Many switches have SFP+ slots only, while the building behind them is wired in twisted pair. Their owners need a hot-pluggable SFP+ to RJ45 copper transceiver that turns one slot into a port for 1, 2.5, 5 or 10 Gb/s. A technician swaps it with bare fingers while the host runs and the neighbouring ports are full. It must not be releasable while a cord is plugged in.

The maker produces small hardware for network equipment and buys its chips. Its tools carry four side slides at most, and assembly is by hand, without adjustment.

| Target or limit | Value |
|---|---|
| Volume | 200,000 a year |
| Cost of mechanical parts, without board and electronics | 3 US dollars |
| Reach ahead of the cage stop, latched | 22 mm |
| Height outside the cage, latched | 15 mm |
| Port pitch, side by side | 14.25 mm |
| Mass | 25 g |
| Pull held when latched | 90 N |
| Force to insert / extract | 18 / 12.5 N at most |
| Finger force to start the release | 10 N at most |
| Finger load on the opened release | 20 N |
| Downward load on the plug | 50 N |
| Power at 3.3 V | 2.0 W at most |
| Case temperature | 0 to 70 °C |
| Cable to shell | 1500 V rms |
| Reach at 10 Gb/s | 100 m of Cat 6A |

Given interfaces, in mm:

| Neighbour | Sizes |
|---|---|
| Cage, SFF-8432 | tail 13.55 ±0.25 wide, 8.55 ±0.15 high, 47.5 from stop to rear; open underneath for the last 10.4, 11.9 wide |
| Cage's spring tab | takes a post 2.6 wide, 2.6 long, 0.65 proud of the underside, its shoulder 45 from the rear |
| Host connector | card edge 9.2 x 1.0, 2.25 above the underside, 3.2 inside the rear; 20 contacts at 0.8 pitch |
| Cord, IEC 60603-7 | plug 11.68 x 6.6 with its clip; 8 contacts at 1.02 pitch, at least 0.98 N each |

The designer's answer:

**What the slot and the cord leave us**

The tail is 8.55 mm high. A plug with its clip needs about 8.3 mm above its floor, before any wall or board. The jack therefore sits in a taller nose ahead of the cage. Side by side, each module owns 14.25 mm, and the plug takes 11.68 mm of it. That leaves about 1.3 mm a side for wall, handle and clearance.

Four loads matter: 90 N on the latch post, 50 N down on the plug, 20 N on the opened release, and the cage pressing on the grounding contacts. At 1.9 W the module draws 1.9 / 3.3 = 0.58 A. About 1.7 W of that arises in one chip.

**Choices that set the layout**

| Question | Chosen | Alternative, and why it loses |
|---|---|---|
| Jack | contacts on an insert, inside the shell's own cavity | a bought jack is about 16 mm wide, over the 14.25 mm pitch |
| Release | stiff bail around the plug | a pull tab with 20 mm to grip reaches 14.9 + 20 = 35 mm ahead of the stop; the limit is 22 |
| Latch | rocker that lifts its post | a slider that wedges the cage's tab off a fixed post must run between tail and cage floor, and adds a wearing fit |
| Shell | two zinc castings | milled aluminium spends minutes of machine time on each half, which a 3 dollar budget can't carry; folded sheet needs added lugs, plug catch and chip pedestal |

**Stacking the nose**

From the bottom up, the rocker's channel takes 1.4 mm. The plug's floor lies at 4.25 mm, the room for the clip reaches 8.35 mm above that, and the roof is 0.6 mm. The total is 13.2 mm. The jack cavity is 12.05 mm wide at the mouth and about 11.9 mm at the plug's stop, 7.9 mm in.

**A latch that tightens when pulled**

The rocker turns on a 1.2 mm pin, 7.9 mm ahead of the post's shoulder. The pin lies 0.9 mm below the middle of the shoulder, so a 90 N pull gives 90 x 0.925 = 83 N·mm that presses the post further out.

The bail's cam reaches 2.05 mm from the bail's axis. With the bail open it turns the rocker about 7.1 degrees. The post rises 7.9 x sin 7.1° = 0.98 mm, enough for its 0.65 mm height. A pad stops the rocker at 7.3 degrees, with the rear arm still 0.1 mm under the board. A coil spring puts the post out again.

**A bail that stays shut**

The bail is a U, 13.6 mm wide with 0.8 mm arms, and has two finger lugs at the top. The plug passes under the lugs and its clip between them. With a plug in, the lugs strike it after about 8 degrees, when the post has risen less than 0.2 mm.

A pip inside each arm snaps past one on the nose and springs the arm out 0.12 mm. For a 7.9 mm arm on a rigid bar, the stress is 3 x 200,000 x 0.8 x 0.12 / (2 x 7.9²) = 460 MPa. Hardened 420 stainless takes that. Zinc would see about 200 MPa, close to yield, and would creep until the click was gone.

Both pivot pins point the same way. The bail slides on sideways, and one E-clip holds it. After 90 degrees the cam's flat back meets a nib on the body.

The open bail then reaches only 1.7 + 1.95 = 3.65 mm up, below the plug's floor at 4.25 mm, so a cord still fits into a released module. Before production the nib must stop the bail sooner, with the post withdrawn but the lugs still in the plug's way; this leaves fingers less room and must be tried with a cord.

**Keeping the neck stiff between the grounding windows**

Four fingers of one strip spring bond the shell to the cage. The two side fingers need windows, and these leave only 2.9 mm of side wall below them. The body has a pillar at each end of each window, and ribs on the cover clasp the pillars from outside with 0.03 mm play. When the nose is pushed down, the cover carries the tension across the top.

**Heat out, cable voltage in**

A pedestal on the cover stands 1.2 mm over the chip. A 1.5 mm pad fills the gap, squeezed by 20%. At 6 W/m·K it gives 0.0012 / (6 x 49e-6) = 4.1 K/W, or 7 K at 1.7 W.

The contacts are soldered on top of the board, so no pin points at the rocker. About 0.6 mm of PPS lies between the contacts' slits and the metal below.

**Pieces at 200,000 a year**

| Piece | Material | Process, and what it asks |
|---|---|---|
| Body | zinc, nickel plated | die casting with three slides; 0.6° draft in the jack, pin holes drilled |
| Cover | zinc, nickel plated | die casting; no undercuts, two columns tapped |
| Latch rocker | zinc, nickel plated | die casting, pivot drilled |
| Bail | 420 stainless, brass coloured | metal injection moulding, hardened; a flat back to sinter on |
| Pivot pins | 304 stainless | cold heading; hollow ends to flare, one groove turned |
| Grounding spring | 301 spring strip, 0.2 | progressive die |
| Contacts | phosphor bronze, gold plated | progressive die; bends of two thicknesses |
| Jack insert | PPS-GF40 | moulded over the contacts; survives reflow |
| Return spring | 304 stainless | coiled |
| Board | FR4, 1.0 | routed, edge bevelled |
| Pad, label | silicone, polyester | die cut |

Bought parts are the chip, magnetics, shell contact, E-clip, 1.2 x 10 coiled pin and two M1.6 x 5 countersunk screws.

**Putting it together**

1. Flare both pivot pins into the body's lugs.
2. Mould the insert over the contacts, solder them to the board with the other parts, and stake the insert's pegs.
3. Slide the board in from the rear, 1 mm high, and lower it between pillars and keys.
4. Lay in the grounding spring. Add the cover with its pad and drive the screws from below.
5. Slide the bail onto its pins and fit the E-clip.
6. Seat the return spring and rocker, push in the latch pin, and stick on the label.

Nothing needs adjusting.

**Check against the brief**

| Target | Verdict |
|---|---|
| 3 dollars | not costed, so quotes for every piece must be summed before tooling; served by the cast shell, the jack cavity in the casting, one E-clip and catalogue fasteners |
| 22 mm ahead of the stop | met: 14.9 + 4.55 = 19.5 |
| 15 mm high | met: 13.2 with the bail shut; about 14.9 with it open, when the rocker's tongue dips 1.7 below the nose |
| 14.25 mm pitch | met: at most 6.95 from the centreline, bail play included; 7.12 is free |
| 25 g | met: 22 |
| Given interfaces | met but for the card's contacts: tail 13.7 narrowing to 13.55, 8.55 high; post, opening and card edge at their given sizes; jack 11.9 x 6.8 at the plug's stop; the 20 contacts aren't in the model yet, and the board's artwork must add them |
| No release with a cord in | not met: the plug blocks a shut bail, but can be pushed in past an open one |
| 90 N pull | to be tested; estimate 140 MPa in the rocker's rear arm |
| 18 / 12.5 N in and out | to be tested, along with any set in the top grounding fingers |
| 10 N to release | to be tested; estimate 4 N |
| 20 N on the open bail | to be tested; estimate 100 MPa at the lug holes |
| 50 N on the plug | to be tested; estimate 80 to 140 MPa in the neck |
| 2.0 W | to be tested; the power budget is 1.9 |
| 0 to 70 °C | to be tested in a host, whose air cools the cage |
| 1500 V rms | to be tested |
| 0.98 N per contact | to be tested; estimate 1.1 to 1.9 N |
| 100 m at 10 Gb/s | to be tested |
| 1, 2.5 and 5 Gb/s | to be tested with the chosen chip |
| Bare-finger swap in a running host | not shown: finger room must be tried between full ports, and the board needs an inrush limiter, which isn't in the model yet |
| 200,000 a year | not shown: die life and hand time per module have to be worked out |
| Four slides, hand assembly | met: three slides at most |

These weak spots stay open:
- The neck remains the weakest part of the shell. If it yields under 50 N, the side windows must shrink.
- A plug with high crimps, forced down, can give the contacts a slight set. Their force must be measured afterwards; below 0.98 N, the beam must be reshaped.
- The jack has no springs to ground a shielded plug. The buyer must say whether shielded cords will be used; if so, it needs them.
- Crosstalk between pairs 3-6 and 4-5 is estimated at 48 dB at 100 MHz. A Cat 6A connection has 54, so this misses by 6 dB. The contacts or the board must compensate it, unless the chip's maker confirms that the chip cancels the difference.

design.py (build123d, millimetres) builds the pieces and their assembly, and ends with product, the parts list, where each made piece names the folder of its shop programs. Its other words: bodies: what moves as one, the first standing still; joins: how the copies of a body hold; joints: a tree, each at 0 in the pose drawn; holds_by: the pair that keeps a setting, or hand, or load; flexible: thin and springy; stops: copies that meet at the end of a range; followers: pushed along until they touch; springs: their two ends; order: each copy with the way it comes from, and how far; show: about six seconds of the product at work; stands: false if it is held, hung or bolted down; mounted: what a wall, door or bench holds; set: formed after fitting; part_of: the larger machine; yearly: how many are made in a year; spec: the ratings, loads, sizes and flows of such a product; turn: leaves its place by turning; tools: tool points with their payload; tolerances: datums, sizes and fits that matter, by piece.

FILE: design.py
"""SFP+ to RJ45 copper transceiver. The jack's mouth lies in y = 0, the tail runs along +y."""
from math import cos, radians, sin, tan

from build123d import *


# Tail, latch post and card to SFF-8432
TAIL_W, TAIL_H, TAIL_L, OPEN_L, OPEN_W = 13.55, 8.55, 47.5, 10.4, 11.9
POST_W, POST_L, POST_H, POST_TO_REAR = 2.6, 2.6, 0.65, 45
CARD_W, CARD_T, CARD_RISE, CARD_INSET = 9.2, 1.0, 2.25, 3.2
# Jack: IEC 60603-7, eight ways. Sizes at the mouth; the draft leaves 11.9 x 6.8 at the plug's stop, and 6.3 x 8.25 at its nose
JACK_W, JACK_H, CLIP_W, CLIP_H, CATCH_W, PITCH, WAYS = 12.05, 6.85, 6.5, 8.35, 4.06, 1.02, 8
CATCH_Y, PLUG_ROOM, CLIP_ROOM = 1.8, 6.1, 8.6

# Body
NOSE_W, NOSE_H, NOSE_L, STOP_Y, TAIL_Z = 13.7, 13.2, 13.9, 14.9, 2.45
TOP, REAR = TAIL_Z + TAIL_H, STOP_Y + TAIL_L
NARROWS = (28, 30.3)
HOOD_Y, HOOD_W, HOOD_LEAN = 12.9, 6, 10
LEAD_TOP, LEAD_UNDER, LEAD_H = 3.1, 5.8, 0.9
CEILING, ROOF_WINDOW_Y = 11.1, 5.6
INSERT_Z = CEILING - JACK_H
ROOF_Z = INSERT_Z + CLIP_H
BROW_X, BROW_L, BROW_Z = 5.7, 2.5, 12.3
SEAM_Z, COVER_Y, COVER_END = 9.9, 17.2, 58.9
WINDOW_Y, WINDOW_Z, TAB_RAMP = (20.3, 26.8), (5.35, 8.45), 1.55
EDGE_R, CORNER_R, GAP = 0.15, 0.3, 0.05
DRAFT, TROUGH_DRAFT, SKIRT_DRAFT, JACK_DRAFT, HOOK_DRAFT, SHUT_OFF = 1.5, 2, 1, 0.6, 1, 3
WALL, FLOOR, SILL, THROAT_Z, BRIDGE_Z = 0.65, 3.2, 2.8, 10.3, 9.5
LEDGE_X, KEY_H, KEY_Y = 5.5, 0.9, 51.2  # ledges that carry the board, and the keys behind it
RAIL_X, RAIL_Z = 5.45, 3.6  # rails that centre the insert in the jack
HOOK_YS, PILLAR_L, HOOK_PLAY = (19, 32.9), 1.5, 0.03  # the cover's ribs clasp a pillar at each end of the windows
CHANNEL_W, CHANNEL_Z, HATCH_Y = 5.3, (1.4, 2.55), (13.3, 20.2)  # room for the rocker
POCKET_X, POCKET_W, POCKET_H, POCKET_Y = 4.75, 2.4, 2, (0.9, 8.2)
SCREW_YS, BOSS_D, BOSS_Z = (33, 49.6), 4.2, 3.7
SCREW_D, SCREW_L, HEAD_D, HEAD_H, HEAD_SUNK, CLEAR_D = 1.6, 5, 3, 1, 0.1, 1.8  # ISO 7046
LUG_XS, LUG_T, LUG_R = (3.8, -6.65), 1.2, 1.1
STEP_X, STEP_L, STEP_H = 1.5, 1.5, 1.15
BOARD_Z = TAIL_Z + CARD_RISE
PLUG_Y, OPEN_Y = CATCH_Y + PLUG_ROOM, REAR - OPEN_L

# Bail, about its pivot
PIVOT_Y, PIVOT_Z, SWING = -2.2, 1.7, 90
BAIL_W, ARM_T, BAIL_BACK, ARM_NECK, BAR_FRONT = 13.6, 0.8, 1.95, -0.5, -1.4
BAR_UNDER, BAR_STEP, BAR_TOP = 1.2, 1.6, 2.15
GUSSET_W, GUSSET_H, GUSSET_Y = 1.2, 0.4, -1.1  # carries the near arm over the E-clip
GRIP_W, GRIP_H, GRIP_Y = 3.25, 2, (-1.95, -BROW_L - PIVOT_Y)
EYE_R, EYE_T, BORE_D, RELIEF_R = 1.7, 0.85, 2.1, 2.2
CAM_X, CAM_BACK, CAM_NOSE, NOTCH_X, NOTCH_Z = 1.2, -0.3, -2.05, (-4.5, -0.65), -0.1
# Detent: a pip on each arm stands behind one on the brow; 4 N at the finger lugs springs the arms out 0.12 to pass
PIP_R, PIP_H, PIP_Y, BROW_PIP_Y = 0.8, 0.21, -0.85, -1.45
# Pivot pins and E-clip DIN 6799 1.5
PIN_D, PIN_L, GROOVE_D, CLIP_D, CLIP_T = 2, 1.85, 1.5, 4, 0.4
SHANK_D, LUG_HOLE, STUB_L, PIN_CHAMFER = 1.2, 1.25, 1, 0.1
RIVET_D, RIVET_H, HOLLOW_D = 1.7, 0.2, 0.8  # a hollow end flares without swelling the shank in the zinc
GROOVE_AT = EYE_T + 3 * GAP
EYE_X, CHEEK_X = LUG_XS[0] + LUG_T + GAP, LUG_XS[1] + LUG_T + 3 * GAP

# Latch rocker
ROCKER_Y, ROCKER_Z, ROCKER_W, ROCKER_T, ROCKER_LIFT = 9.5, 1.2, 5.1, 1.1, 7.3
TONGUE_W, TONGUE_Y, HOOK_L, WEB_L = 1.5, -4.55, 0.9, 1.7
LATCH_Z, LATCH_T = TAIL_Z + 0.2, 0.95  # the rear arm stays clear of the cage's floor
AXLE_D, AXLE_L, AXLE_HOLE_L, ROCKER_BORE = 1.2, 10, 11.6, 1.35
COIL_Y, COIL_D, COIL_WIRE, COIL_SEAT, COIL_FREE = 12.2, 2, 0.25, 0.6, 2.5
COIL_L = CHANNEL_Z[1] - COIL_SEAT

# Cover and label
SLOT_X, SLOT_W, SLOT_Y = 2.25, 2, (19.5, 27.1)
LABEL_W, LABEL_L, LABEL_T, LABEL_Y, LABEL_CUT, RECESS = 11, 30, 0.1, 28.7, 2, 0.15
COLUMN_D, COLUMN_Z, THREAD_L = 2.8, BOSS_Z + GAP, 4.5
RIB_X, RIB_T, RIB_L, DAM_Y, DAM_T, DAM_GAP = 5.5, 0.85, 1.6, 50.7, 0.8, 0.4  # ribs over the board's edges, rear bulkhead

# Grounding spring. A run is a flat's length, or a bend's inside radius and angle.
SPRING_T = 0.2
SPRING_W, SPRING_R, ROOT_Y, BAND_L = 12.15, 0.8, 29.5, 1.8
FINGER_W, FINGER_R, SIDE_FINGER_Z = 1.7, 1.25, (5.95, 8.05)
TOP_FINGER = [2.8, (FINGER_R, 42), 2.4, (FINGER_R, -84), 0.9, (FINGER_R, 42), 0.7]
SIDE_FINGER = [2.65, (FINGER_R, 40), 0.35, (2.7, -56), 2.5]

# Jack insert and contacts
INSERT_W, INSERT_Y, SLIT_W, SLIT_Y, SLIT_Z = 10.6, 0.3, 0.56, 1.2, 3.45
INSERT_END, SET_BACK, CHEEK_W, ANCHOR_Y, ANCHOR_Z = 10, 0.3, 1.1, (12.7, 14.6), (6.6, 7.2)
PEG_D, PEG_X, PEG_Y, STAKE_D, STAKE_H = 0.9, 4.45, 13.7, 1.6, 0.35
CONTACT_W, CONTACT_T, CONTACT_R, CONTACT_SLOPE, SOLDER_Y = 0.46, 0.3, 0.6, 17, 11.4
CONTACT = [3.7, (CONTACT_R, 90), 0.6, (CONTACT_R, 90 + CONTACT_SLOPE), 13.8]  # presses a plug's blade with 1.1 to 1.9 N
CONTACT_XS = [PITCH * ((WAYS - 1) / 2 - i) for i in range(WAYS)]

# Board and what it carries
BOARD_W, BOARD_Y, NECK_W, COLUMN_HOLE, ROUTER_R, BEVEL = 11.7, 10.9, 10.8, 3.2, 0.5, 0.3
PHY_Y, PHY_W, PHY_H, PAD_T, PAD_SQUEEZE = 38.9, 7, 1.2, 1.5, 0.3
MAGNETICS_Y, MAGNETICS = 24.5, (9, 8, 2.6)
SHELL_CONTACT, SHELL_CONTACT_W, SHELL_CONTACT_T = [2.3, (0.3, 140), 1.9, (0.3, 80), 0.3], 1.5, 0.1
SHELL_CONTACT_X, SHELL_CONTACT_Y, SHELL_CONTACT_H = 4.8, 18.2, 1.6  # 2 high when free, pressed down by the cover
BOARD_TOP, CARD_END = BOARD_Z + CARD_T, REAR - CARD_INSET

LOW = (Align.CENTER, Align.CENTER, Align.MIN)


def slope(angle):
    return tan(radians(angle))


def span(u0, u1, v0, v1):
    """A rectangle between two pairs of limits."""
    return Pos((u0 + u1) / 2, (v0 + v1) / 2) * Rectangle(abs(u1 - u0), abs(v1 - v0), mode=Mode.PRIVATE)


def outline(*points):
    return Polygon(*points, align=None, mode=Mode.PRIVATE)


def both_sides(*points):
    """The outline that is symmetric about its vertical axis."""
    return outline(*points, *[(-u, v) for u, v in reversed(points)])


def section_at(y):
    """Cross-section of the module: x across, z up, the normal toward the jack."""
    return Plane.XZ.offset(-y)


def strip(runs, thickness, start=(0, 0)):
    """Edge view of a bent strip that leaves its start to the left; a positive bend rises."""
    with BuildSketch(mode=Mode.PRIVATE) as view:
        with BuildLine():
            at, way = Vector(start), Vector(-1, 0)
            for run in runs:
                if isinstance(run, tuple):
                    edge = JernArc(at, way, run[0] + thickness / 2, -run[1])
                else:
                    edge = Line(at, at + way * run)
                at, way = edge @ 1, edge % 1
        trace(line_width=thickness)
    return view.sketch


def pips(x, y, way):
    """Plan of a detent pip on each of the faces at +x and -x; way is 1 if they stand outward, -1 if inward."""
    pip = Pos(x + way * (PIP_H - PIP_R), y) * Circle(PIP_R, mode=Mode.PRIVATE) & span(x, x + way * PIP_R, y - PIP_R, y + PIP_R)
    return [pip, pip.mirror(Plane.YZ)]


def jack_cavity():
    """The room in the nose for plug, plug clip and insert."""
    with BuildPart(mode=Mode.PRIVATE) as cavity:
        for half, low, high, depth in (
            (JACK_W / 2, RAIL_Z, CEILING, PLUG_Y),
            (JACK_W / 2, RAIL_Z, THROAT_Z, COVER_Y),
            (RAIL_X, SILL, BOARD_Z, PLUG_Y),
            (RAIL_X, FLOOR - 2 * GAP, BOARD_Z, COVER_Y),
            (CLIP_W / 2, THROAT_Z - 1, ROOF_Z, CATCH_Y + CLIP_ROOM),
        ):
            with BuildSketch(section_at(0)):
                with Locations((0, (low + high) / 2)):
                    RectangleRounded(2 * half, high - low, (EDGE_R if high == ROOF_Z else CORNER_R) + depth * slope(JACK_DRAFT) / 2)
            extrude(amount=depth, dir=(0, 1, 0), taper=JACK_DRAFT)
    return cavity.part


def make_body(drilled=True):
    inside = TAIL_W / 2 - WALL
    with BuildPart() as body:
        # Nose and tail
        with BuildSketch(Plane.YZ):
            add(outline((0, 0), (NOSE_L, 0), (STOP_Y, TAIL_Z), (REAR - LEAD_UNDER, TAIL_Z),
                        (REAR - 0.1, TAIL_Z + LEAD_H), (REAR, TOP - LEAD_H), (REAR - LEAD_TOP, TOP),
                        (STOP_Y, TOP), (STOP_Y - 0.1, NOSE_H), (0, NOSE_H)))
        extrude(amount=NOSE_W / 2, both=True)
        with BuildSketch():
            add(both_sides((NOSE_W / 2, 0), (NOSE_W / 2, NARROWS[0]), (TAIL_W / 2, NARROWS[1]), (TAIL_W / 2, REAR)))
        extrude(amount=NOSE_H, mode=Mode.INTERSECT)
        with BuildSketch(Plane.XY.offset(TOP)):
            corner = outline((NOSE_W / 2, HOOD_Y), (NOSE_W / 2, COVER_Y), (HOOD_W / 2 - 1, COVER_Y), (HOOD_W / 2 - 1, STOP_Y + 0.8))
            add([corner, corner.mirror(Plane.YZ)])
        extrude(amount=3, dir=(0, -slope(HOOD_LEAN), 1), mode=Mode.SUBTRACT)
        sides = [e for e in body.edges() if min(abs(v.X) for v in e.vertices()) > TAIL_W / 2 - 0.01]
        fillet([e for e in sides if abs((e % 0.5).Y) > 0.9 or e.center().Y < EDGE_R], EDGE_R)

        # Jack, with the catch for the plug's clip and a brow on each side of it
        add(jack_cavity(), mode=Mode.SUBTRACT)
        with BuildSketch(Plane.XY.offset(NOSE_H)):
            add(span(-CATCH_W / 2, CATCH_W / 2, 0, CATCH_Y))
            add(span(-CLIP_W / 2, CLIP_W / 2, CATCH_Y, ROOF_WINDOW_Y))
        extrude(amount=BROW_Z - NOSE_H, mode=Mode.SUBTRACT)
        with BuildSketch(Plane.XY.offset(CEILING)) as brows:
            add([span(s * CLIP_W / 2, s * BROW_X, -BROW_L, 0) for s in (1, -1)])
            fillet(brows.vertices().group_by(Axis.Y)[0], CORNER_R)
            add(pips(BROW_X, BROW_PIP_Y, 1))
        extrude(amount=BROW_Z - CEILING, dir=(0, 0, 1))

        # Trough with the board's ledges, keys and sill; open underneath where the host's connector enters
        foot = inside - (SEAM_Z - BOARD_Z) * slope(TROUGH_DRAFT)
        with BuildSketch(section_at(COVER_Y)) as trough:
            add(both_sides((LEDGE_X - GAP, FLOOR), (LEDGE_X, BOARD_Z), (foot, BOARD_Z), (inside, SEAM_Z)))
            fillet(trough.vertices().group_by(Axis.Y)[0], CORNER_R)
        shut_off = Plane((0, OPEN_Y, FLOOR), z_dir=(0, -1, slope(SHUT_OFF)))
        add(extrude(amount=COVER_Y - REAR, mode=Mode.PRIVATE).split(shut_off), mode=Mode.SUBTRACT)
        with BuildSketch(Plane.XY.offset(FLOOR)):
            add(span(-inside, inside, KEY_Y, OPEN_Y + 1))
        extrude(amount=BOSS_Z - FLOOR)

        # Along each ledge: the key, a curb that stiffens the wall under the window, and the two pillars
        for ys, top in (((KEY_Y, OPEN_Y + 1), BOARD_Z + KEY_H), (HOOK_YS, BOARD_Z + KEY_H),
                        ((HOOK_YS[0], HOOK_YS[0] + PILLAR_L), SEAM_Z), ((HOOK_YS[1] - PILLAR_L, HOOK_YS[1]), SEAM_Z)):
            with BuildSketch(Plane.XY.offset(BOARD_Z)):
                add([span(s * LEDGE_X, s * (inside + WALL / 2), *ys) for s in (1, -1)])
            extrude(amount=top - BOARD_Z, taper=HOOK_DRAFT)

        # Skirt and rear bridge
        with BuildSketch(section_at(REAR)):
            add(both_sides((OPEN_W / 2 + (SEAM_Z - TAIL_Z) * slope(SKIRT_DRAFT), TAIL_Z), (OPEN_W / 2, SEAM_Z)))
        add(extrude(amount=TAIL_L, mode=Mode.PRIVATE).split(shut_off, Keep.BOTTOM), mode=Mode.SUBTRACT)
        with Locations((0, (COVER_END + REAR - 0.1) / 2, BRIDGE_Z)):
            Box(2 * inside, REAR - 0.1 - COVER_END, SEAM_Z - BRIDGE_Z, align=LOW)

        # Seat of the cover, and the side fingers' windows
        with BuildSketch(Plane.YZ):
            add([span(COVER_Y, COVER_END, SEAM_Z, TOP), tab_outline(), span(*WINDOW_Y, *WINDOW_Z)])
        extrude(amount=NOSE_W, both=True, mode=Mode.SUBTRACT)

        # Underside: channel and hatch of the rocker, the spring's pip, two cored pockets
        with BuildSketch(Plane.YZ):
            add(outline((0, 0), (HATCH_Y[1], 0), (HATCH_Y[1], BOSS_Z), (HATCH_Y[0], BOSS_Z), (HATCH_Y[0], CHANNEL_Z[1]),
                        (ROCKER_Y - 0.7, CHANNEL_Z[1]), (ROCKER_Y - 3, CHANNEL_Z[0]), (0, CHANNEL_Z[0])))
        channel = extrude(amount=CHANNEL_W / 2, both=True, mode=Mode.PRIVATE)
        roof = [e for e in channel.edges() if abs(e.center().X) > 1 and e.bounding_box().min.Z > 1 and e.center().Y < HATCH_Y[0] - GAP]
        add(channel.fillet(CORNER_R, roof), mode=Mode.SUBTRACT)
        with BuildSketch():
            add(span(STEP_X, LUG_XS[0], 0, WALL))
        extrude(amount=CHANNEL_Z[0])
        with BuildSketch():
            with Locations([(s * POCKET_X, sum(POCKET_Y) / 2) for s in (1, -1)]):
                RectangleRounded(POCKET_W, POCKET_Y[1] - POCKET_Y[0], 0.6)
        extrude(amount=POCKET_H, taper=4, mode=Mode.SUBTRACT)
        fillet(body.edges(Select.LAST).group_by(Axis.Z)[-1], CORNER_R)
        with Locations((0, COIL_Y, CHANNEL_Z[1] - 0.5)):
            Cone(0.55, 0.65, 0.5, align=LOW)

        # Pivot lugs, and a nib behind the cam that stops the open bail midway between them
        for x, radius in zip(LUG_XS, (LUG_R, CORNER_R)):
            with BuildSketch(Plane.YZ.offset(x)) as lug:
                add(span(PIVOT_Y - LUG_R, 0, 0, SILL))
                fillet(lug.vertices().group_by(Axis.X)[0].sort_by(Axis.Y)[-1], radius)
            extrude(amount=LUG_T)
        with BuildSketch():
            add(span(STEP_X, LUG_XS[0], -STEP_L, 0))
        extrude(amount=STEP_H)
        with BuildSketch(Plane.XY.offset(PIVOT_Z + CAM_BACK)):
            add(span(NOTCH_X[1], STEP_X, GAP - STEP_L, 0))
        extrude(amount=SILL - GAP - PIVOT_Z - CAM_BACK)

        # Countersunk screw bosses
        with Locations([(0, y, FLOOR) for y in SCREW_YS]):
            Cone(BOSS_D / 2, BOSS_D / 2 - 0.3, BOSS_Z - FLOOR, align=LOW)
        with Locations([Plane((0, y, TAIL_Z), z_dir=(0, 0, -1)) for y in SCREW_YS]):
            CounterSinkHole(CLEAR_D / 2, SCREW_D / 2 + HEAD_H + HEAD_SUNK, BOSS_Z - TAIL_Z, 90)

        # Holes of the pivot pins, and a blind one for the latch pin from the far side
        if drilled:
            with Locations(Plane((0, PIVOT_Y, PIVOT_Z), z_dir=(1, 0, 0))):
                Cylinder(LUG_HOLE / 2, NOSE_W, mode=Mode.SUBTRACT)
            with Locations(Plane((-NOSE_W / 2, ROCKER_Y, ROCKER_Z), z_dir=(1, 0, 0))):
                Cylinder(AXLE_D / 2, AXLE_HOLE_L, align=LOW, mode=Mode.SUBTRACT)
    return body.part


def tab_outline(gap=0):
    """Side view of the cover's tab over a side window."""
    front, back = WINDOW_Y[0] + gap, WINDOW_Y[1] - gap
    return outline((front - TAB_RAMP, SEAM_Z), (front, WINDOW_Z[1]), (back, WINDOW_Z[1]), (back + TAB_RAMP, SEAM_Z))


def label_outline(margin=0):
    half, front = LABEL_W / 2 + margin, LABEL_Y - margin
    with BuildSketch(mode=Mode.PRIVATE) as label:
        add(outline((half, front), (half, LABEL_Y + LABEL_L + 2 * margin), (-half, LABEL_Y + LABEL_L + 2 * margin),
                    (-half, front + LABEL_CUT), (LABEL_CUT - half, front)))
        fillet(label.vertices().group_by(Axis.Y)[0].sort_by(Axis.X)[-1], 0.5)
    return label.sketch


def make_cover(drilled=True):
    with BuildPart() as cover:
        # Plate, side tabs, finger slots and the label's recess
        with BuildSketch(Plane.XY.offset(SEAM_Z)):
            add(both_sides((NOSE_W / 2, COVER_Y + GAP), (NOSE_W / 2, NARROWS[0]), (TAIL_W / 2, NARROWS[1]), (TAIL_W / 2, COVER_END - GAP)))
        extrude(amount=TOP - SEAM_Z)
        fillet([e for e in cover.edges().group_by(Axis.Z)[-1] if abs((e % 0.5).Y) > 0.9], EDGE_R)
        for s in (1, -1):
            with BuildSketch(Plane.YZ.offset(s * NOSE_W / 2)):
                add(tab_outline(2 * GAP))
            extrude(amount=WALL, dir=(-s, 0, 0))
        with BuildSketch(Plane.XY.offset(TOP)):
            add([span(x - SLOT_W / 2, x + SLOT_W / 2, *SLOT_Y) for x in (SLOT_X, -SLOT_X)])
        extrude(amount=SEAM_Z - TOP, mode=Mode.SUBTRACT)
        with BuildSketch(Plane.XY.offset(TOP)):
            add(label_outline(0.1))
        extrude(amount=-RECESS, mode=Mode.SUBTRACT)

        # Ribs over the board's edges. The first two pairs hook over the pillars, and tie the nose to the tail across the windows
        rib_z = BOARD_TOP + 2 * GAP
        reach = RIB_L / 2 + HOOK_PLAY - (rib_z - BOARD_Z) * slope(HOOK_DRAFT)
        with BuildSketch(Plane.XY.offset(rib_z)):
            with Locations([(s * RIB_X, y) for s in (1, -1) for y in (HOOK_YS[0] - reach, HOOK_YS[1] + reach, DAM_Y + (DAM_T - RIB_L) / 2)]):
                Rectangle(RIB_T, RIB_L)
        extrude(amount=SEAM_Z - rib_z, taper=-HOOK_DRAFT)

        # Rear bulkhead, the shell contact's boss, the spring's stop, the chip's pedestal
        for z, limits in ((BOARD_TOP + DAM_GAP, (-RIB_X, RIB_X, DAM_Y - DAM_T / 2, DAM_Y + DAM_T / 2)),
                          (BOARD_TOP + SHELL_CONTACT_H, (SHELL_CONTACT_X - 1.6, RIB_X - RIB_T / 3, SHELL_CONTACT_Y - 0.7, SHELL_CONTACT_Y + 0.7))):
            with BuildSketch(Plane.XY.offset(z)):
                add(span(*limits))
            extrude(amount=SEAM_Z - z, taper=-DRAFT)
        with Locations((0, ROOT_Y - 0.5, SEAM_Z - 0.5)):
            Box(2, 0.8, 0.5, align=LOW)
        pad_z = BOARD_TOP + PHY_H + PAD_T - PAD_SQUEEZE
        with BuildSketch(Plane.XY.offset(SEAM_Z)):
            with Locations((0, PHY_Y)):
                RectangleRounded(PHY_W + 0.6, PHY_W + 0.6, 0.8)
        extrude(amount=pad_z - SEAM_Z, taper=3)

        # Screw columns end short of their bosses, so that the screws draw the seam shut
        with Locations([(0, y, COLUMN_Z) for y in SCREW_YS]):
            Cone(COLUMN_D / 2, COLUMN_D / 2 + (SEAM_Z - COLUMN_Z) * slope(DRAFT), SEAM_Z - COLUMN_Z, align=LOW)
            if drilled:
                Cylinder(SCREW_D / 2, THREAD_L, align=LOW, mode=Mode.SUBTRACT)
    return cover.part


def make_label():
    with BuildPart() as label:
        with BuildSketch():
            add(label_outline())
        extrude(amount=LABEL_T)
    return label.part

def make_bail():
    top, inner = NOSE_H - PIVOT_Z, BAIL_W / 2 - ARM_T
    with BuildPart() as bail:
        # Arms with their finger lugs
        with BuildSketch(Plane.YZ.offset(inner)):
            add(outline((BAR_FRONT, BAR_STEP), (BAIL_BACK, BAR_STEP), (BAIL_BACK, top), (GRIP_Y[0], top),
                        (GRIP_Y[0], top - GRIP_H), (ARM_NECK, top - GRIP_H), (BAR_FRONT, BAR_TOP)))
        extrude(amount=ARM_T)
        with BuildSketch(Plane.YZ.offset(BAIL_W / 2)):
            add(span(*GRIP_Y, top - GRIP_H, top))
        extrude(amount=-GRIP_W)
        mirror(about=Plane.YZ)
        fillet([e for e in bail.edges().group_by(Axis.Y)[0]], 0.1)
        with BuildSketch(Plane.XY.offset(top - GRIP_H)):
            add(pips(inner, PIP_Y - PIVOT_Y, -1))
        extrude(amount=GRIP_H - NOSE_H + BROW_Z, dir=(0, 0, 1))

        # Lower bar, stepped over the far lug and relieved for the E-clip
        with BuildSketch(section_at(BAR_FRONT)):
            add([span(-inner, inner, BAR_STEP, BAR_TOP), span(CHEEK_X, BAIL_W / 2, BAR_UNDER, BAR_STEP)])
        extrude(amount=BAR_FRONT - BAIL_BACK)
        with BuildSketch(section_at(GUSSET_Y)):
            add(outline((inner - GUSSET_W, BAR_TOP), (inner, BAR_TOP), (inner, BAR_TOP + GUSSET_H)))
        extrude(amount=GUSSET_Y - BAIL_BACK)
        with BuildSketch(Plane.YZ.offset(EYE_X + EYE_T)):
            Circle(RELIEF_R)
            add(span(BAR_FRONT, 0, 0, EYE_R))
        extrude(amount=BAIL_W / 2 - EYE_X - EYE_T, mode=Mode.SUBTRACT)

        # Cam boss, notched for the rocker's tongue
        with BuildSketch(Plane.YZ.offset(CHEEK_X)):
            with BuildLine():
                belly = RadiusArc((CAM_BACK, -EYE_R), (CAM_NOSE, 0), CAM_BACK - CAM_NOSE)
                TangentArc((CAM_NOSE, 0), (BAR_FRONT, BAR_UNDER), tangent=belly % 1)
                Polyline((BAR_FRONT, BAR_UNDER), (CAM_BACK, BAR_UNDER), (CAM_BACK, -EYE_R))
            make_face()
        extrude(amount=CAM_X - CHEEK_X)
        with BuildSketch(section_at(0)):
            add(span(*NOTCH_X, -EYE_R, NOTCH_Z))
        extrude(amount=3, mode=Mode.SUBTRACT)

        # The two eyes
        for x, thick in ((EYE_X, EYE_T), (CHEEK_X, NOTCH_X[0] - CHEEK_X)):
            with Locations(Plane.YZ.offset(x)):
                Cylinder(EYE_R, thick, align=LOW)
                Cylinder(BORE_D / 2, thick, align=LOW, mode=Mode.SUBTRACT)
    return bail.part


def pin(length, riveted):
    """A journal on z = 0. Its shoulder and the flared end of its shank clamp the lug."""
    with BuildPart(mode=Mode.PRIVATE) as part:
        Cylinder(PIN_D / 2, length, align=LOW)
        chamfer(part.edges().sort_by(Axis.Z)[-1], PIN_CHAMFER)
        with BuildSketch():
            Circle(SHANK_D / 2)
        extrude(amount=-LUG_T)
        head_d = RIVET_D if riveted else SHANK_D
        with BuildSketch(Plane.XY.offset(-LUG_T)):
            Circle(head_d / 2)
            Circle(HOLLOW_D / 2, mode=Mode.SUBTRACT)
        extrude(amount=-RIVET_H * (RIVET_D**2 - HOLLOW_D**2) / (head_d**2 - HOLLOW_D**2))
    return part.part


def make_clip_pin(riveted=True):
    with BuildPart() as part:
        add(pin(PIN_L, riveted))
        with BuildSketch(Plane.XY.offset(GROOVE_AT)):
            Circle(PIN_D)
            Circle(GROOVE_D / 2, mode=Mode.SUBTRACT)
        extrude(amount=CLIP_T + GAP, mode=Mode.SUBTRACT)
    return part.part


def make_stub_pin(riveted=True):
    return pin(STUB_L, riveted)


def make_e_clip():
    with BuildPart() as clip:
        with BuildSketch():
            Circle(CLIP_D / 2)
            Circle(GROOVE_D / 2, mode=Mode.SUBTRACT)
            add(both_sides((1.15, -2), (0.64, -1), (0.64, 0)), mode=Mode.SUBTRACT)
            with PolarLocations(0.95, 2, 35, 220):
                Circle(0.42, mode=Mode.SUBTRACT)
        extrude(amount=CLIP_T)
    return clip.part


def make_rocker(drilled=True):
    hook_z, shoulder, deck = PIVOT_Z + NOTCH_Z, REAR - POST_TO_REAR, 1.9
    arm_top, heel, tip, tip_w = LATCH_Z + LATCH_T, shoulder + 0.7, shoulder + POST_L, 0.8
    lift = radians(ROCKER_LIFT)
    stop_z = ROCKER_Z + (CHANNEL_Z[1] - ROCKER_Z) * cos(lift) - (HATCH_Y[0] - ROCKER_Y) * sin(lift)
    with BuildPart() as rocker:
        # Lever: front plate, hub, spring deck, and a rear arm that narrows with the post
        with BuildSketch(Plane.YZ):
            add(outline((WALL + 0.3, 0), (NOSE_L, 0), (STOP_Y - 0.1, LATCH_Z), (tip, LATCH_Z), (tip, LATCH_Z + 0.45),
                        (shoulder, arm_top), (NOSE_L + 0.3, arm_top), (NOSE_L - 0.2, deck), (ROCKER_Y, deck), (ROCKER_Y - 3, ROCKER_T), (WALL + 0.3, ROCKER_T)))
            with Locations((ROCKER_Y, ROCKER_Z)):
                Circle(ROCKER_Z - GAP)
                if drilled:
                    Circle(ROCKER_BORE / 2, mode=Mode.SUBTRACT)
        extrude(amount=ROCKER_W / 2, both=True)
        with BuildSketch():
            add(both_sides((ROCKER_W / 2, 0), (ROCKER_W / 2, heel), (tip_w / 2, tip)))
        extrude(amount=arm_top, mode=Mode.INTERSECT)

        # A pad that meets the channel's roof before the arm can reach the board, and the spring's seat
        with BuildSketch(Plane.XY.offset(deck)):
            add(span(-COIL_D, COIL_D, COIL_Y + COIL_D / 4, NOSE_L))
        extrude(amount=stop_z - deck)
        with Locations((0, COIL_Y, COIL_SEAT)):
            Cone(COIL_D / 2 + GAP, COIL_D / 2 + 2 * GAP, stop_z - COIL_SEAT, align=LOW, mode=Mode.SUBTRACT)

        # Tongue, whose hook lies under the bail's cam, with a web at its root
        with BuildSketch(Plane.YZ.offset(-ROCKER_W / 2)) as tongue:
            add(outline((TONGUE_Y, 0), (WALL + 0.3, 0), (WALL + 0.3, ROCKER_T), (TONGUE_Y + HOOK_L + 0.9, ROCKER_T),
                        (TONGUE_Y + HOOK_L, hook_z), (TONGUE_Y, hook_z)))
            fillet(tongue.vertices().group_by(Axis.Y)[-1], 0.45)
        extrude(amount=TONGUE_W)
        with BuildSketch(Plane.XY.shift_origin((TONGUE_W - ROCKER_W / 2, WALL + 0.3, 0))):
            add(outline((0, 0), (0, -WEB_L), (WEB_L, 0)))
        extrude(amount=ROCKER_T)

        # Latch post, SFF-8432: a square shoulder, then a ramp that narrows to the rear
        with BuildSketch(Plane.YZ):
            add(outline((shoulder, TAIL_Z - POST_H), (heel, TAIL_Z - POST_H), (tip, LATCH_Z), (shoulder, LATCH_Z)))
        ramp = extrude(amount=POST_W / 2, both=True, mode=Mode.PRIVATE)
        with BuildSketch():
            add(both_sides((POST_W / 2, shoulder), (POST_W / 2, heel), (tip_w / 2, tip)))
        add(ramp & extrude(amount=LATCH_Z, mode=Mode.PRIVATE))
    return rocker.part


def make_coil():
    with BuildPart() as coil:
        Cylinder(COIL_D / 2, COIL_L, align=LOW)
        Cylinder(COIL_D / 2 - COIL_WIRE, COIL_L, align=LOW, mode=Mode.SUBTRACT)
    return coil.part


def make_latch_pin():
    with BuildPart() as axle:
        Cylinder(AXLE_D / 2, AXLE_L, align=LOW)
        chamfer(axle.edges().filter_by(GeomType.CIRCLE), 0.3, 0.1)
    return axle.part


def make_grounding_spring():
    """Its origin is the middle of the band's front edge, on the face that touches the cover."""
    foot, leg_x = BOARD_Z + KEY_H - SEAM_Z, (SPRING_W - SPRING_T) / 2
    with BuildPart() as spring:
        with BuildSketch(section_at(0)):
            with BuildLine():
                FilletPolyline((leg_x, foot), (leg_x, -SPRING_T / 2), (-leg_x, -SPRING_T / 2), (-leg_x, foot), radius=SPRING_R + SPRING_T / 2)
            trace(line_width=SPRING_T)
        extrude(amount=BAND_L, dir=(0, 1, 0))
        with BuildSketch(Plane.YZ.offset(SLOT_X)):
            add(strip(TOP_FINGER, SPRING_T, (0, -SPRING_T / 2)))
        top = extrude(amount=FINGER_W / 2, both=True)
        with BuildSketch(Plane((leg_x, 0, SIDE_FINGER_Z[1] - SEAM_Z), x_dir=(0, 1, 0), z_dir=(0, 0, -1))):
            add(strip(SIDE_FINGER, SPRING_T))
        side = extrude(amount=SIDE_FINGER_Z[1] - SIDE_FINGER_Z[0], dir=(0, 0, -1))
        mirror([top, side], about=Plane.YZ)
    return spring.part


def make_contact():
    """A solder tail, a loop, and a sloping beam whose end a plug lays on the floor of its slit; its origin is the tail's tip."""
    with BuildPart() as contact:
        with BuildSketch(Plane.YZ):
            add(strip(CONTACT, CONTACT_T, (0, CONTACT_T / 2)))
        extrude(amount=CONTACT_W / 2, both=True)
    return contact.part


def contact_places():
    return [Location((x, SOLDER_Y, BOARD_TOP), (0, 0, 180)) for x in CONTACT_XS]


def make_insert(staked=True):
    half, heel, step_y, front = INSERT_W / 2, FLOOR + GAP, PLUG_Y - SET_BACK, PLUG_Y + SET_BACK
    sole = [(y, SILL + y * slope(JACK_DRAFT)) for y in (INSERT_Y, step_y)]
    with BuildPart() as insert:
        # Floor for the plug, chamfered to drop between the rails, with a slit for each contact's end
        with BuildSketch(Plane.YZ) as side:
            add(outline(*sole, (step_y, heel), (INSERT_END, heel), (INSERT_END, INSERT_Z), (INSERT_Y, INSERT_Z)))
            fillet(side.vertices().group_by(Axis.X)[0].sort_by(Axis.Y)[-1], CORNER_R)
        extrude(amount=half, both=True)
        chamfer([e for e in insert.edges() if abs(e.center().X) > half - GAP and e.center().Z < heel + GAP and e.length > 1], CORNER_R)
        with BuildSketch(*[Plane.YZ.offset(x) for x in CONTACT_XS]):
            add(outline((SLIT_Y, SLIT_Z), (PLUG_Y - 3.5, SLIT_Z), (PLUG_Y - 1, INSERT_Z), (SLIT_Y, INSERT_Z)))
        extrude(amount=SLIT_W / 2, both=True, mode=Mode.SUBTRACT)

        # Behind the body's plug stop, two cheeks carry the bar that is moulded over the contacts' roots and lies on the board
        with BuildSketch(Plane.YZ.offset(half - CHEEK_W), Plane.YZ.offset(-half)):
            add(outline((front, INSERT_Z), (INSERT_END, INSERT_Z), (INSERT_END, BOARD_TOP), (ANCHOR_Y[1], BOARD_TOP),
                        (ANCHOR_Y[1], ANCHOR_Z[1]), (front + GAP, ANCHOR_Z[1])))
        extrude(amount=CHEEK_W)
        with BuildSketch(Plane.YZ):
            add(outline((ANCHOR_Y[0], BOARD_TOP), (ANCHOR_Y[1], BOARD_TOP), (ANCHOR_Y[1], ANCHOR_Z[1]), (ANCHOR_Y[0], ANCHOR_Z[0])))
        extrude(amount=half, both=True)
        with Locations([(x, sum(ANCHOR_Y) / 2, BOARD_TOP) for x in CONTACT_XS]):
            Box(CONTACT_W, ANCHOR_Y[1] - ANCHOR_Y[0], CONTACT_T, align=LOW, mode=Mode.SUBTRACT)

        # Pegs, heat staked under the board
        head_d = STAKE_D if staked else PEG_D
        with Locations([Plane((s * PEG_X, PEG_Y, BOARD_TOP), z_dir=(0, 0, -1)) for s in (1, -1)]):
            Cylinder(PEG_D / 2, CARD_T, align=LOW)
            with Locations((0, 0, CARD_T)):
                Cylinder(head_d / 2, STAKE_H * (STAKE_D / head_d) ** 2, align=LOW)
    return insert.part


def board_outline():
    """The neck passes between the pillars; the wide part lies on the ledges, between pillars and keys."""
    front, back = HOOK_YS[1] + 2 * GAP, KEY_Y - 2 * GAP
    with BuildSketch(mode=Mode.PRIVATE) as shape:
        add(both_sides((NECK_W / 2, BOARD_Y), (NECK_W / 2, front), (BOARD_W / 2, front), (BOARD_W / 2, back), (CARD_W / 2, back), (CARD_W / 2, CARD_END)))
        fillet([v for v in shape.vertices() if abs(v.X) < NECK_W / 2 - GAP and v.Y < CARD_END - GAP], ROUTER_R)
        with Locations([(s * LEDGE_X, front - ROUTER_R) for s in (1, -1)]):
            Circle(ROUTER_R, mode=Mode.SUBTRACT)
        with Locations([(0, y) for y in SCREW_YS]):
            Circle(COLUMN_HOLE / 2, mode=Mode.SUBTRACT)
        with Locations([(s * NECK_W / 2, PEG_Y) for s in (1, -1)]):
            SlotCenterToCenter(NECK_W - 2 * PEG_X, PEG_D + 2 * GAP, mode=Mode.SUBTRACT)
    return shape.sketch


def make_board():
    with BuildPart() as board:
        extrude(board_outline(), CARD_T, dir=(0, 0, 1))
        chamfer(board.edges().filter_by(Axis.X).group_by(Axis.Y)[-1], BEVEL)
    return board.part


def make_phy():
    with BuildPart() as chip:
        Box(PHY_W, PHY_W, PHY_H, align=LOW)
    return chip.part


def make_magnetics():
    with BuildPart() as case:
        Box(*MAGNETICS, align=LOW)
    return case.part


def make_shell_contact():
    """Joins the cable's termination to the shell, and is drawn free; its origin is the end of its foot."""
    with BuildPart() as finger:
        with BuildSketch(Plane.XZ):
            add(strip(SHELL_CONTACT, SHELL_CONTACT_T, (0, SHELL_CONTACT_T / 2)))
        extrude(amount=SHELL_CONTACT_W / 2, both=True)
    return finger.part


def make_pad():
    with BuildPart() as pad:
        with BuildSketch():
            RectangleRounded(PHY_W, PHY_W, 0.5)
        extrude(amount=PAD_T)
    return pad.part


def make_screw():
    """Countersunk, with a cross recess; its origin is the middle of the head's face."""
    with BuildPart() as screw:
        with BuildSketch(Plane.XZ):
            add(outline((0, 0), (HEAD_D / 2, 0), (HEAD_D / 2, (HEAD_D - SCREW_D) / 2 - HEAD_H), (SCREW_D / 2, -HEAD_H),
                        (SCREW_D / 2, 0.2 - SCREW_L), (SCREW_D / 2 - 0.2, -SCREW_L), (0, -SCREW_L)))
        revolve(axis=Axis.Z)
        with BuildSketch():
            Rectangle(1.6, 0.4)
            Rectangle(0.4, 1.6)
        extrude(amount=-0.6, mode=Mode.SUBTRACT)
    return screw.part


if __name__ == "__main__":
    contact, screw = make_contact(), make_screw()
    near, far = (Plane((x + LUG_T, PIVOT_Y, PIVOT_Z), x_dir=(0, 1, 0), z_dir=(1, 0, 0)).location for x in LUG_XS)
    assembly = Compound(children=[
        Location() * make_body(),  # Body-1
        Location() * make_cover(),  # Cover-1
        Location((0, 0, TOP - RECESS)) * make_label(),  # Label-1
        Location((0, ROOT_Y, SEAM_Z)) * make_grounding_spring(),  # Grounding spring-1
        Location((0, PIVOT_Y, PIVOT_Z)) * make_bail(),  # Bail-1
        near * make_clip_pin(),  # Clip pin-1
        far * make_stub_pin(),  # Stub pin-1
        near * Location((0, 0, GROOVE_AT + GAP / 2)) * make_e_clip(),  # E-clip-1
        Location() * make_rocker(),  # Latch rocker-1
        Location((-AXLE_L / 2 - 0.5, ROCKER_Y, ROCKER_Z), (0, 90, 0)) * make_latch_pin(),  # Latch pin-1
        Location((0, COIL_Y, COIL_SEAT)) * make_coil(),  # Return spring-1
        Location() * make_insert(),  # Jack insert-1
        *[place * contact for place in contact_places()],  # Jack contact
        Location((0, 0, BOARD_Z)) * make_board(),  # Board-1
        Location((0, PHY_Y, BOARD_TOP)) * make_phy(),  # PHY chip-1
        Location((0, MAGNETICS_Y, BOARD_TOP)) * make_magnetics(),  # Magnetics-1
        Location((SHELL_CONTACT_X, SHELL_CONTACT_Y, BOARD_TOP)) * make_shell_contact(),  # Shell contact-1
        Location((0, PHY_Y, BOARD_TOP + PHY_H)) * make_pad(),  # Thermal pad-1
        *[Location((0, y, TAIL_Z + HEAD_SUNK), (180, 0, 0)) * screw for y in SCREW_YS],  # Cover screw
    ])

CONTACTS = [f"Jack contact-{i + 1}" for i in range(WAYS)]
PIVOT, ACROSS = [0, PIVOT_Y, PIVOT_Z], [1, 0, 0]
product = {
    "name": "SFP+ to RJ45 copper transceiver",
    "yearly": 200000,
    "part_of": "network switch", "stands": False, "mounted": ["Body-1"],
    "pieces": {
        "Body": {"folder": "body", "material": "zinc", "finish": "nickel"},
        "Cover": {"folder": "cover", "material": "zinc", "finish": "nickel"},
        "Label": {"folder": "label", "material": "PET", "finish": "white plastic"},
        "Grounding spring": {"folder": "grounding_spring", "material": "stainless spring steel 301", "finish": "stainless steel", "flexible": True},
        "Bail": {"folder": "bail", "material": "stainless steel 420", "finish": "#f0c08a brass"},
        "Clip pin": {"folder": "clip_pin", "material": "stainless steel 304", "finish": "stainless steel", "set": True},
        "Stub pin": {"folder": "stub_pin", "material": "stainless steel 304", "finish": "stainless steel", "set": True},
        "E-clip": {"bought": "DIN6799 1.5", "finish": "stainless steel"},
        "Latch rocker": {"folder": "latch_rocker", "material": "zinc", "finish": "nickel"},
        "Latch pin": {"bought": "coiled spring pin ISO 8750 1.2 x 10", "material": "stainless steel 420", "finish": "stainless steel", "grams": 0.07},
        "Return spring": {"folder": "return_spring", "material": "stainless steel 304", "finish": "stainless steel"},
        "Jack insert": {"folder": "jack_insert", "material": "PPS-GF40", "finish": "black plastic", "set": True},
        "Jack contact": {"folder": "jack_contact", "material": "phosphor bronze", "finish": "gold", "flexible": True},
        "Board": {"folder": "board", "material": "FR4", "finish": "black"},
        "PHY chip": {"bought": "10GBASE-T PHY chip, BGA-64 7 x 7, 1.7 W", "finish": "black plastic", "grams": 0.15},
        "Magnetics": {"bought": "10GBASE-T four-channel transformer with chokes, 9 x 8 x 2.6, 1500 V rms", "finish": "black plastic", "grams": 0.6},
        "Shell contact": {"bought": "SMD shield finger 2.7 x 1.5 x 2", "material": "phosphor bronze", "finish": "gold", "grams": 0.01, "flexible": True},
        # The pad is ceramic-filled silicone of 6 W/m K, with adhesive on its upper face
        "Thermal pad": {"folder": "thermal_pad", "material": "silicone", "finish": "grey rubber"},
        "Cover screw": {"bought": "countersunk screw ISO 7046 M1.6 x 5, thread lock", "material": "stainless steel 304", "finish": "stainless steel", "grams": 0.08,
                        "threads": [{"male": True, "d": SCREW_D, "pitch": 0.35, "from": [0, 0, -HEAD_H], "to": [0, 0, -SCREW_L]}]},
    },
    "bodies": {"shell": ["Body-1"], "bail": ["Bail-1"], "rocker": ["Latch rocker-1"]},
    "joins": [
        ["Clip pin-1", "Body-1", "stake"], ["Stub pin-1", "Body-1", "stake"], ["Latch pin-1", "Body-1", "press"],
        *[["Jack insert-1", contact, "overmould"] for contact in CONTACTS],
        ["Jack insert-1", "Board-1", "stake"], *[[contact, "Board-1", "solder"] for contact in CONTACTS],
        ["PHY chip-1", "Board-1", "solder"], ["Magnetics-1", "Board-1", "solder"], ["Shell contact-1", "Board-1", "solder"],
        ["Label-1", "Cover-1", "glue"], ["Thermal pad-1", "Cover-1", "glue"],
    ],
    "joints": [
        {"name": "bail", "type": "hinge", "on": "shell", "moves": "bail", "at": PIVOT, "axis": ACROSS, "range": [0, SWING], "holds_by": ["Bail-1", "Body-1"]},
        # The bail's cam turns the rocker 7 degrees, which lifts the post 0.3 into the tail
        {"name": "latch", "type": "hinge", "on": "shell", "moves": "rocker", "at": [0, ROCKER_Y, ROCKER_Z], "axis": ACROSS, "range": [0, ROCKER_LIFT]},
    ],
    "stops": [{"joint": "bail", "at": at, "between": ["Bail-1", "Body-1"]} for at in (0, SWING)]
    + [{"joint": "latch", "at": ROCKER_LIFT, "between": ["Latch rocker-1", "Body-1"]}],
    "followers": [{"joint": "latch", "between": ["Latch rocker-1", "Bail-1"], "toward": -1}],
    "springs": [{"copy": "Return spring-1", "from": ["rocker", [0, COIL_Y, COIL_SEAT]], "to": ["shell", [0, COIL_Y, CHANNEL_Z[1]]]}],

    "order": [
        {"put": ["Body-1"]},
        {"put": ["Stub pin-1"], "path": [[2, 0, 0], [0, -5, 0]]},
        {"put": ["Clip pin-1"], "from": [1, 0, 0], "travel": 4},
        # The insert is moulded over the contacts
        {"group": "jack", "steps": [{"put": CONTACTS}, {"put": ["Jack insert-1"], "from": [0, -1, 0], "travel": 15}]},
        {"group": "board", "steps": [
            {"put": ["Board-1"]},
            {"put": ["PHY chip-1", "Magnetics-1", "Shell contact-1"], "from": [0, 0, 1], "travel": 5},
            {"put": ["@jack"], "from": [0, 0, 1], "travel": 6},
        ]},
        {"put": ["@board"], "path": [[0, 0, 1], [0, 65, 0]]},
        {"put": ["Grounding spring-1"], "from": [0, 0, 1], "travel": 10},
        {"group": "lid", "steps": [{"put": ["Cover-1"]}, {"put": ["Thermal pad-1"], "from": [0, 0, -1], "travel": 8}]},
        {"put": ["@lid"], "from": [0, 0, 1], "travel": 12},
        {"put": ["Cover screw-1", "Cover screw-2"], "from": [0, 0, -1], "travel": 8},
        {"put": ["Bail-1"], "turn": {"at": PIVOT, "axis": ACROSS, "angle": 20}, "path": [[2, 0, 0], [0, -8, 0]]},
        {"put": ["E-clip-1"], "turn": {"at": PIVOT, "axis": ACROSS, "angle": 180}, "from": [0, 0, -1], "travel": 5},
        {"put": ["Return spring-1"], "from": [0, 0, -1], "travel": 4},
        {"put": ["Latch rocker-1"], "from": [0, 0, -1], "travel": 5},
        {"put": ["Latch pin-1"], "from": [-1, 0, 0], "travel": 12},
        {"put": ["Label-1"], "from": [0, 0, 1], "travel": 3},
    ],
    "show": [{"move": {"bail": SWING}, "seconds": 2}, {"move": {"bail": 0}, "seconds": 1.5},
             {"move": {"bail": SWING}, "seconds": 1.3}, {"move": {"bail": 0}, "seconds": 1.2}],
    "tolerances": {"Body": {
        "datums": [[3, PHY_Y, TAIL_Z], [TAIL_W / 2, PHY_Y, BOARD_TOP], [4, (NOSE_L + STOP_Y) / 2, TAIL_Z / 2]],
        "features": [{"at": [-TAIL_W / 2, PHY_Y, BOARD_TOP], "place": 0.1}, {"at": [(TAIL_W - WALL) / 2, PHY_Y, SEAM_Z], "place": 0.08},
                     *[{"at": [x + LUG_T / 2, PIVOT_Y, PIVOT_Z], "position": 0.05} for x in LUG_XS]]},
        "Bail": {"datums": [[0, BAIL_BACK, BAR_STEP], [ARM_T - BAIL_W / 2, 0, BROW_Z - PIVOT_Z]],
                 "features": [{"at": [BAIL_W / 2 - ARM_T, 0, BROW_Z - PIVOT_Z], "place": 0.06}]}},
    "spec": {
        "mates": [["Body-1", "SFP module"], ["Body-1", "RJ45 jack"]],
        "swap": {"pull": [0, -1, 0], "grip": "Bail-1", "release": "bail", "tools": False},
        "volts": 3.3, "watts": 1.9, "grams": 22, "celsius": [0, 70],
        "loads": [{"on": "Latch rocker-1", "newtons": 90, "way": [0, 1, 0], "at": [0, REAR - POST_TO_REAR, TAIL_Z - POST_H / 2]},
                  {"joint": "bail", "newtons": 12.5}],
    },
}
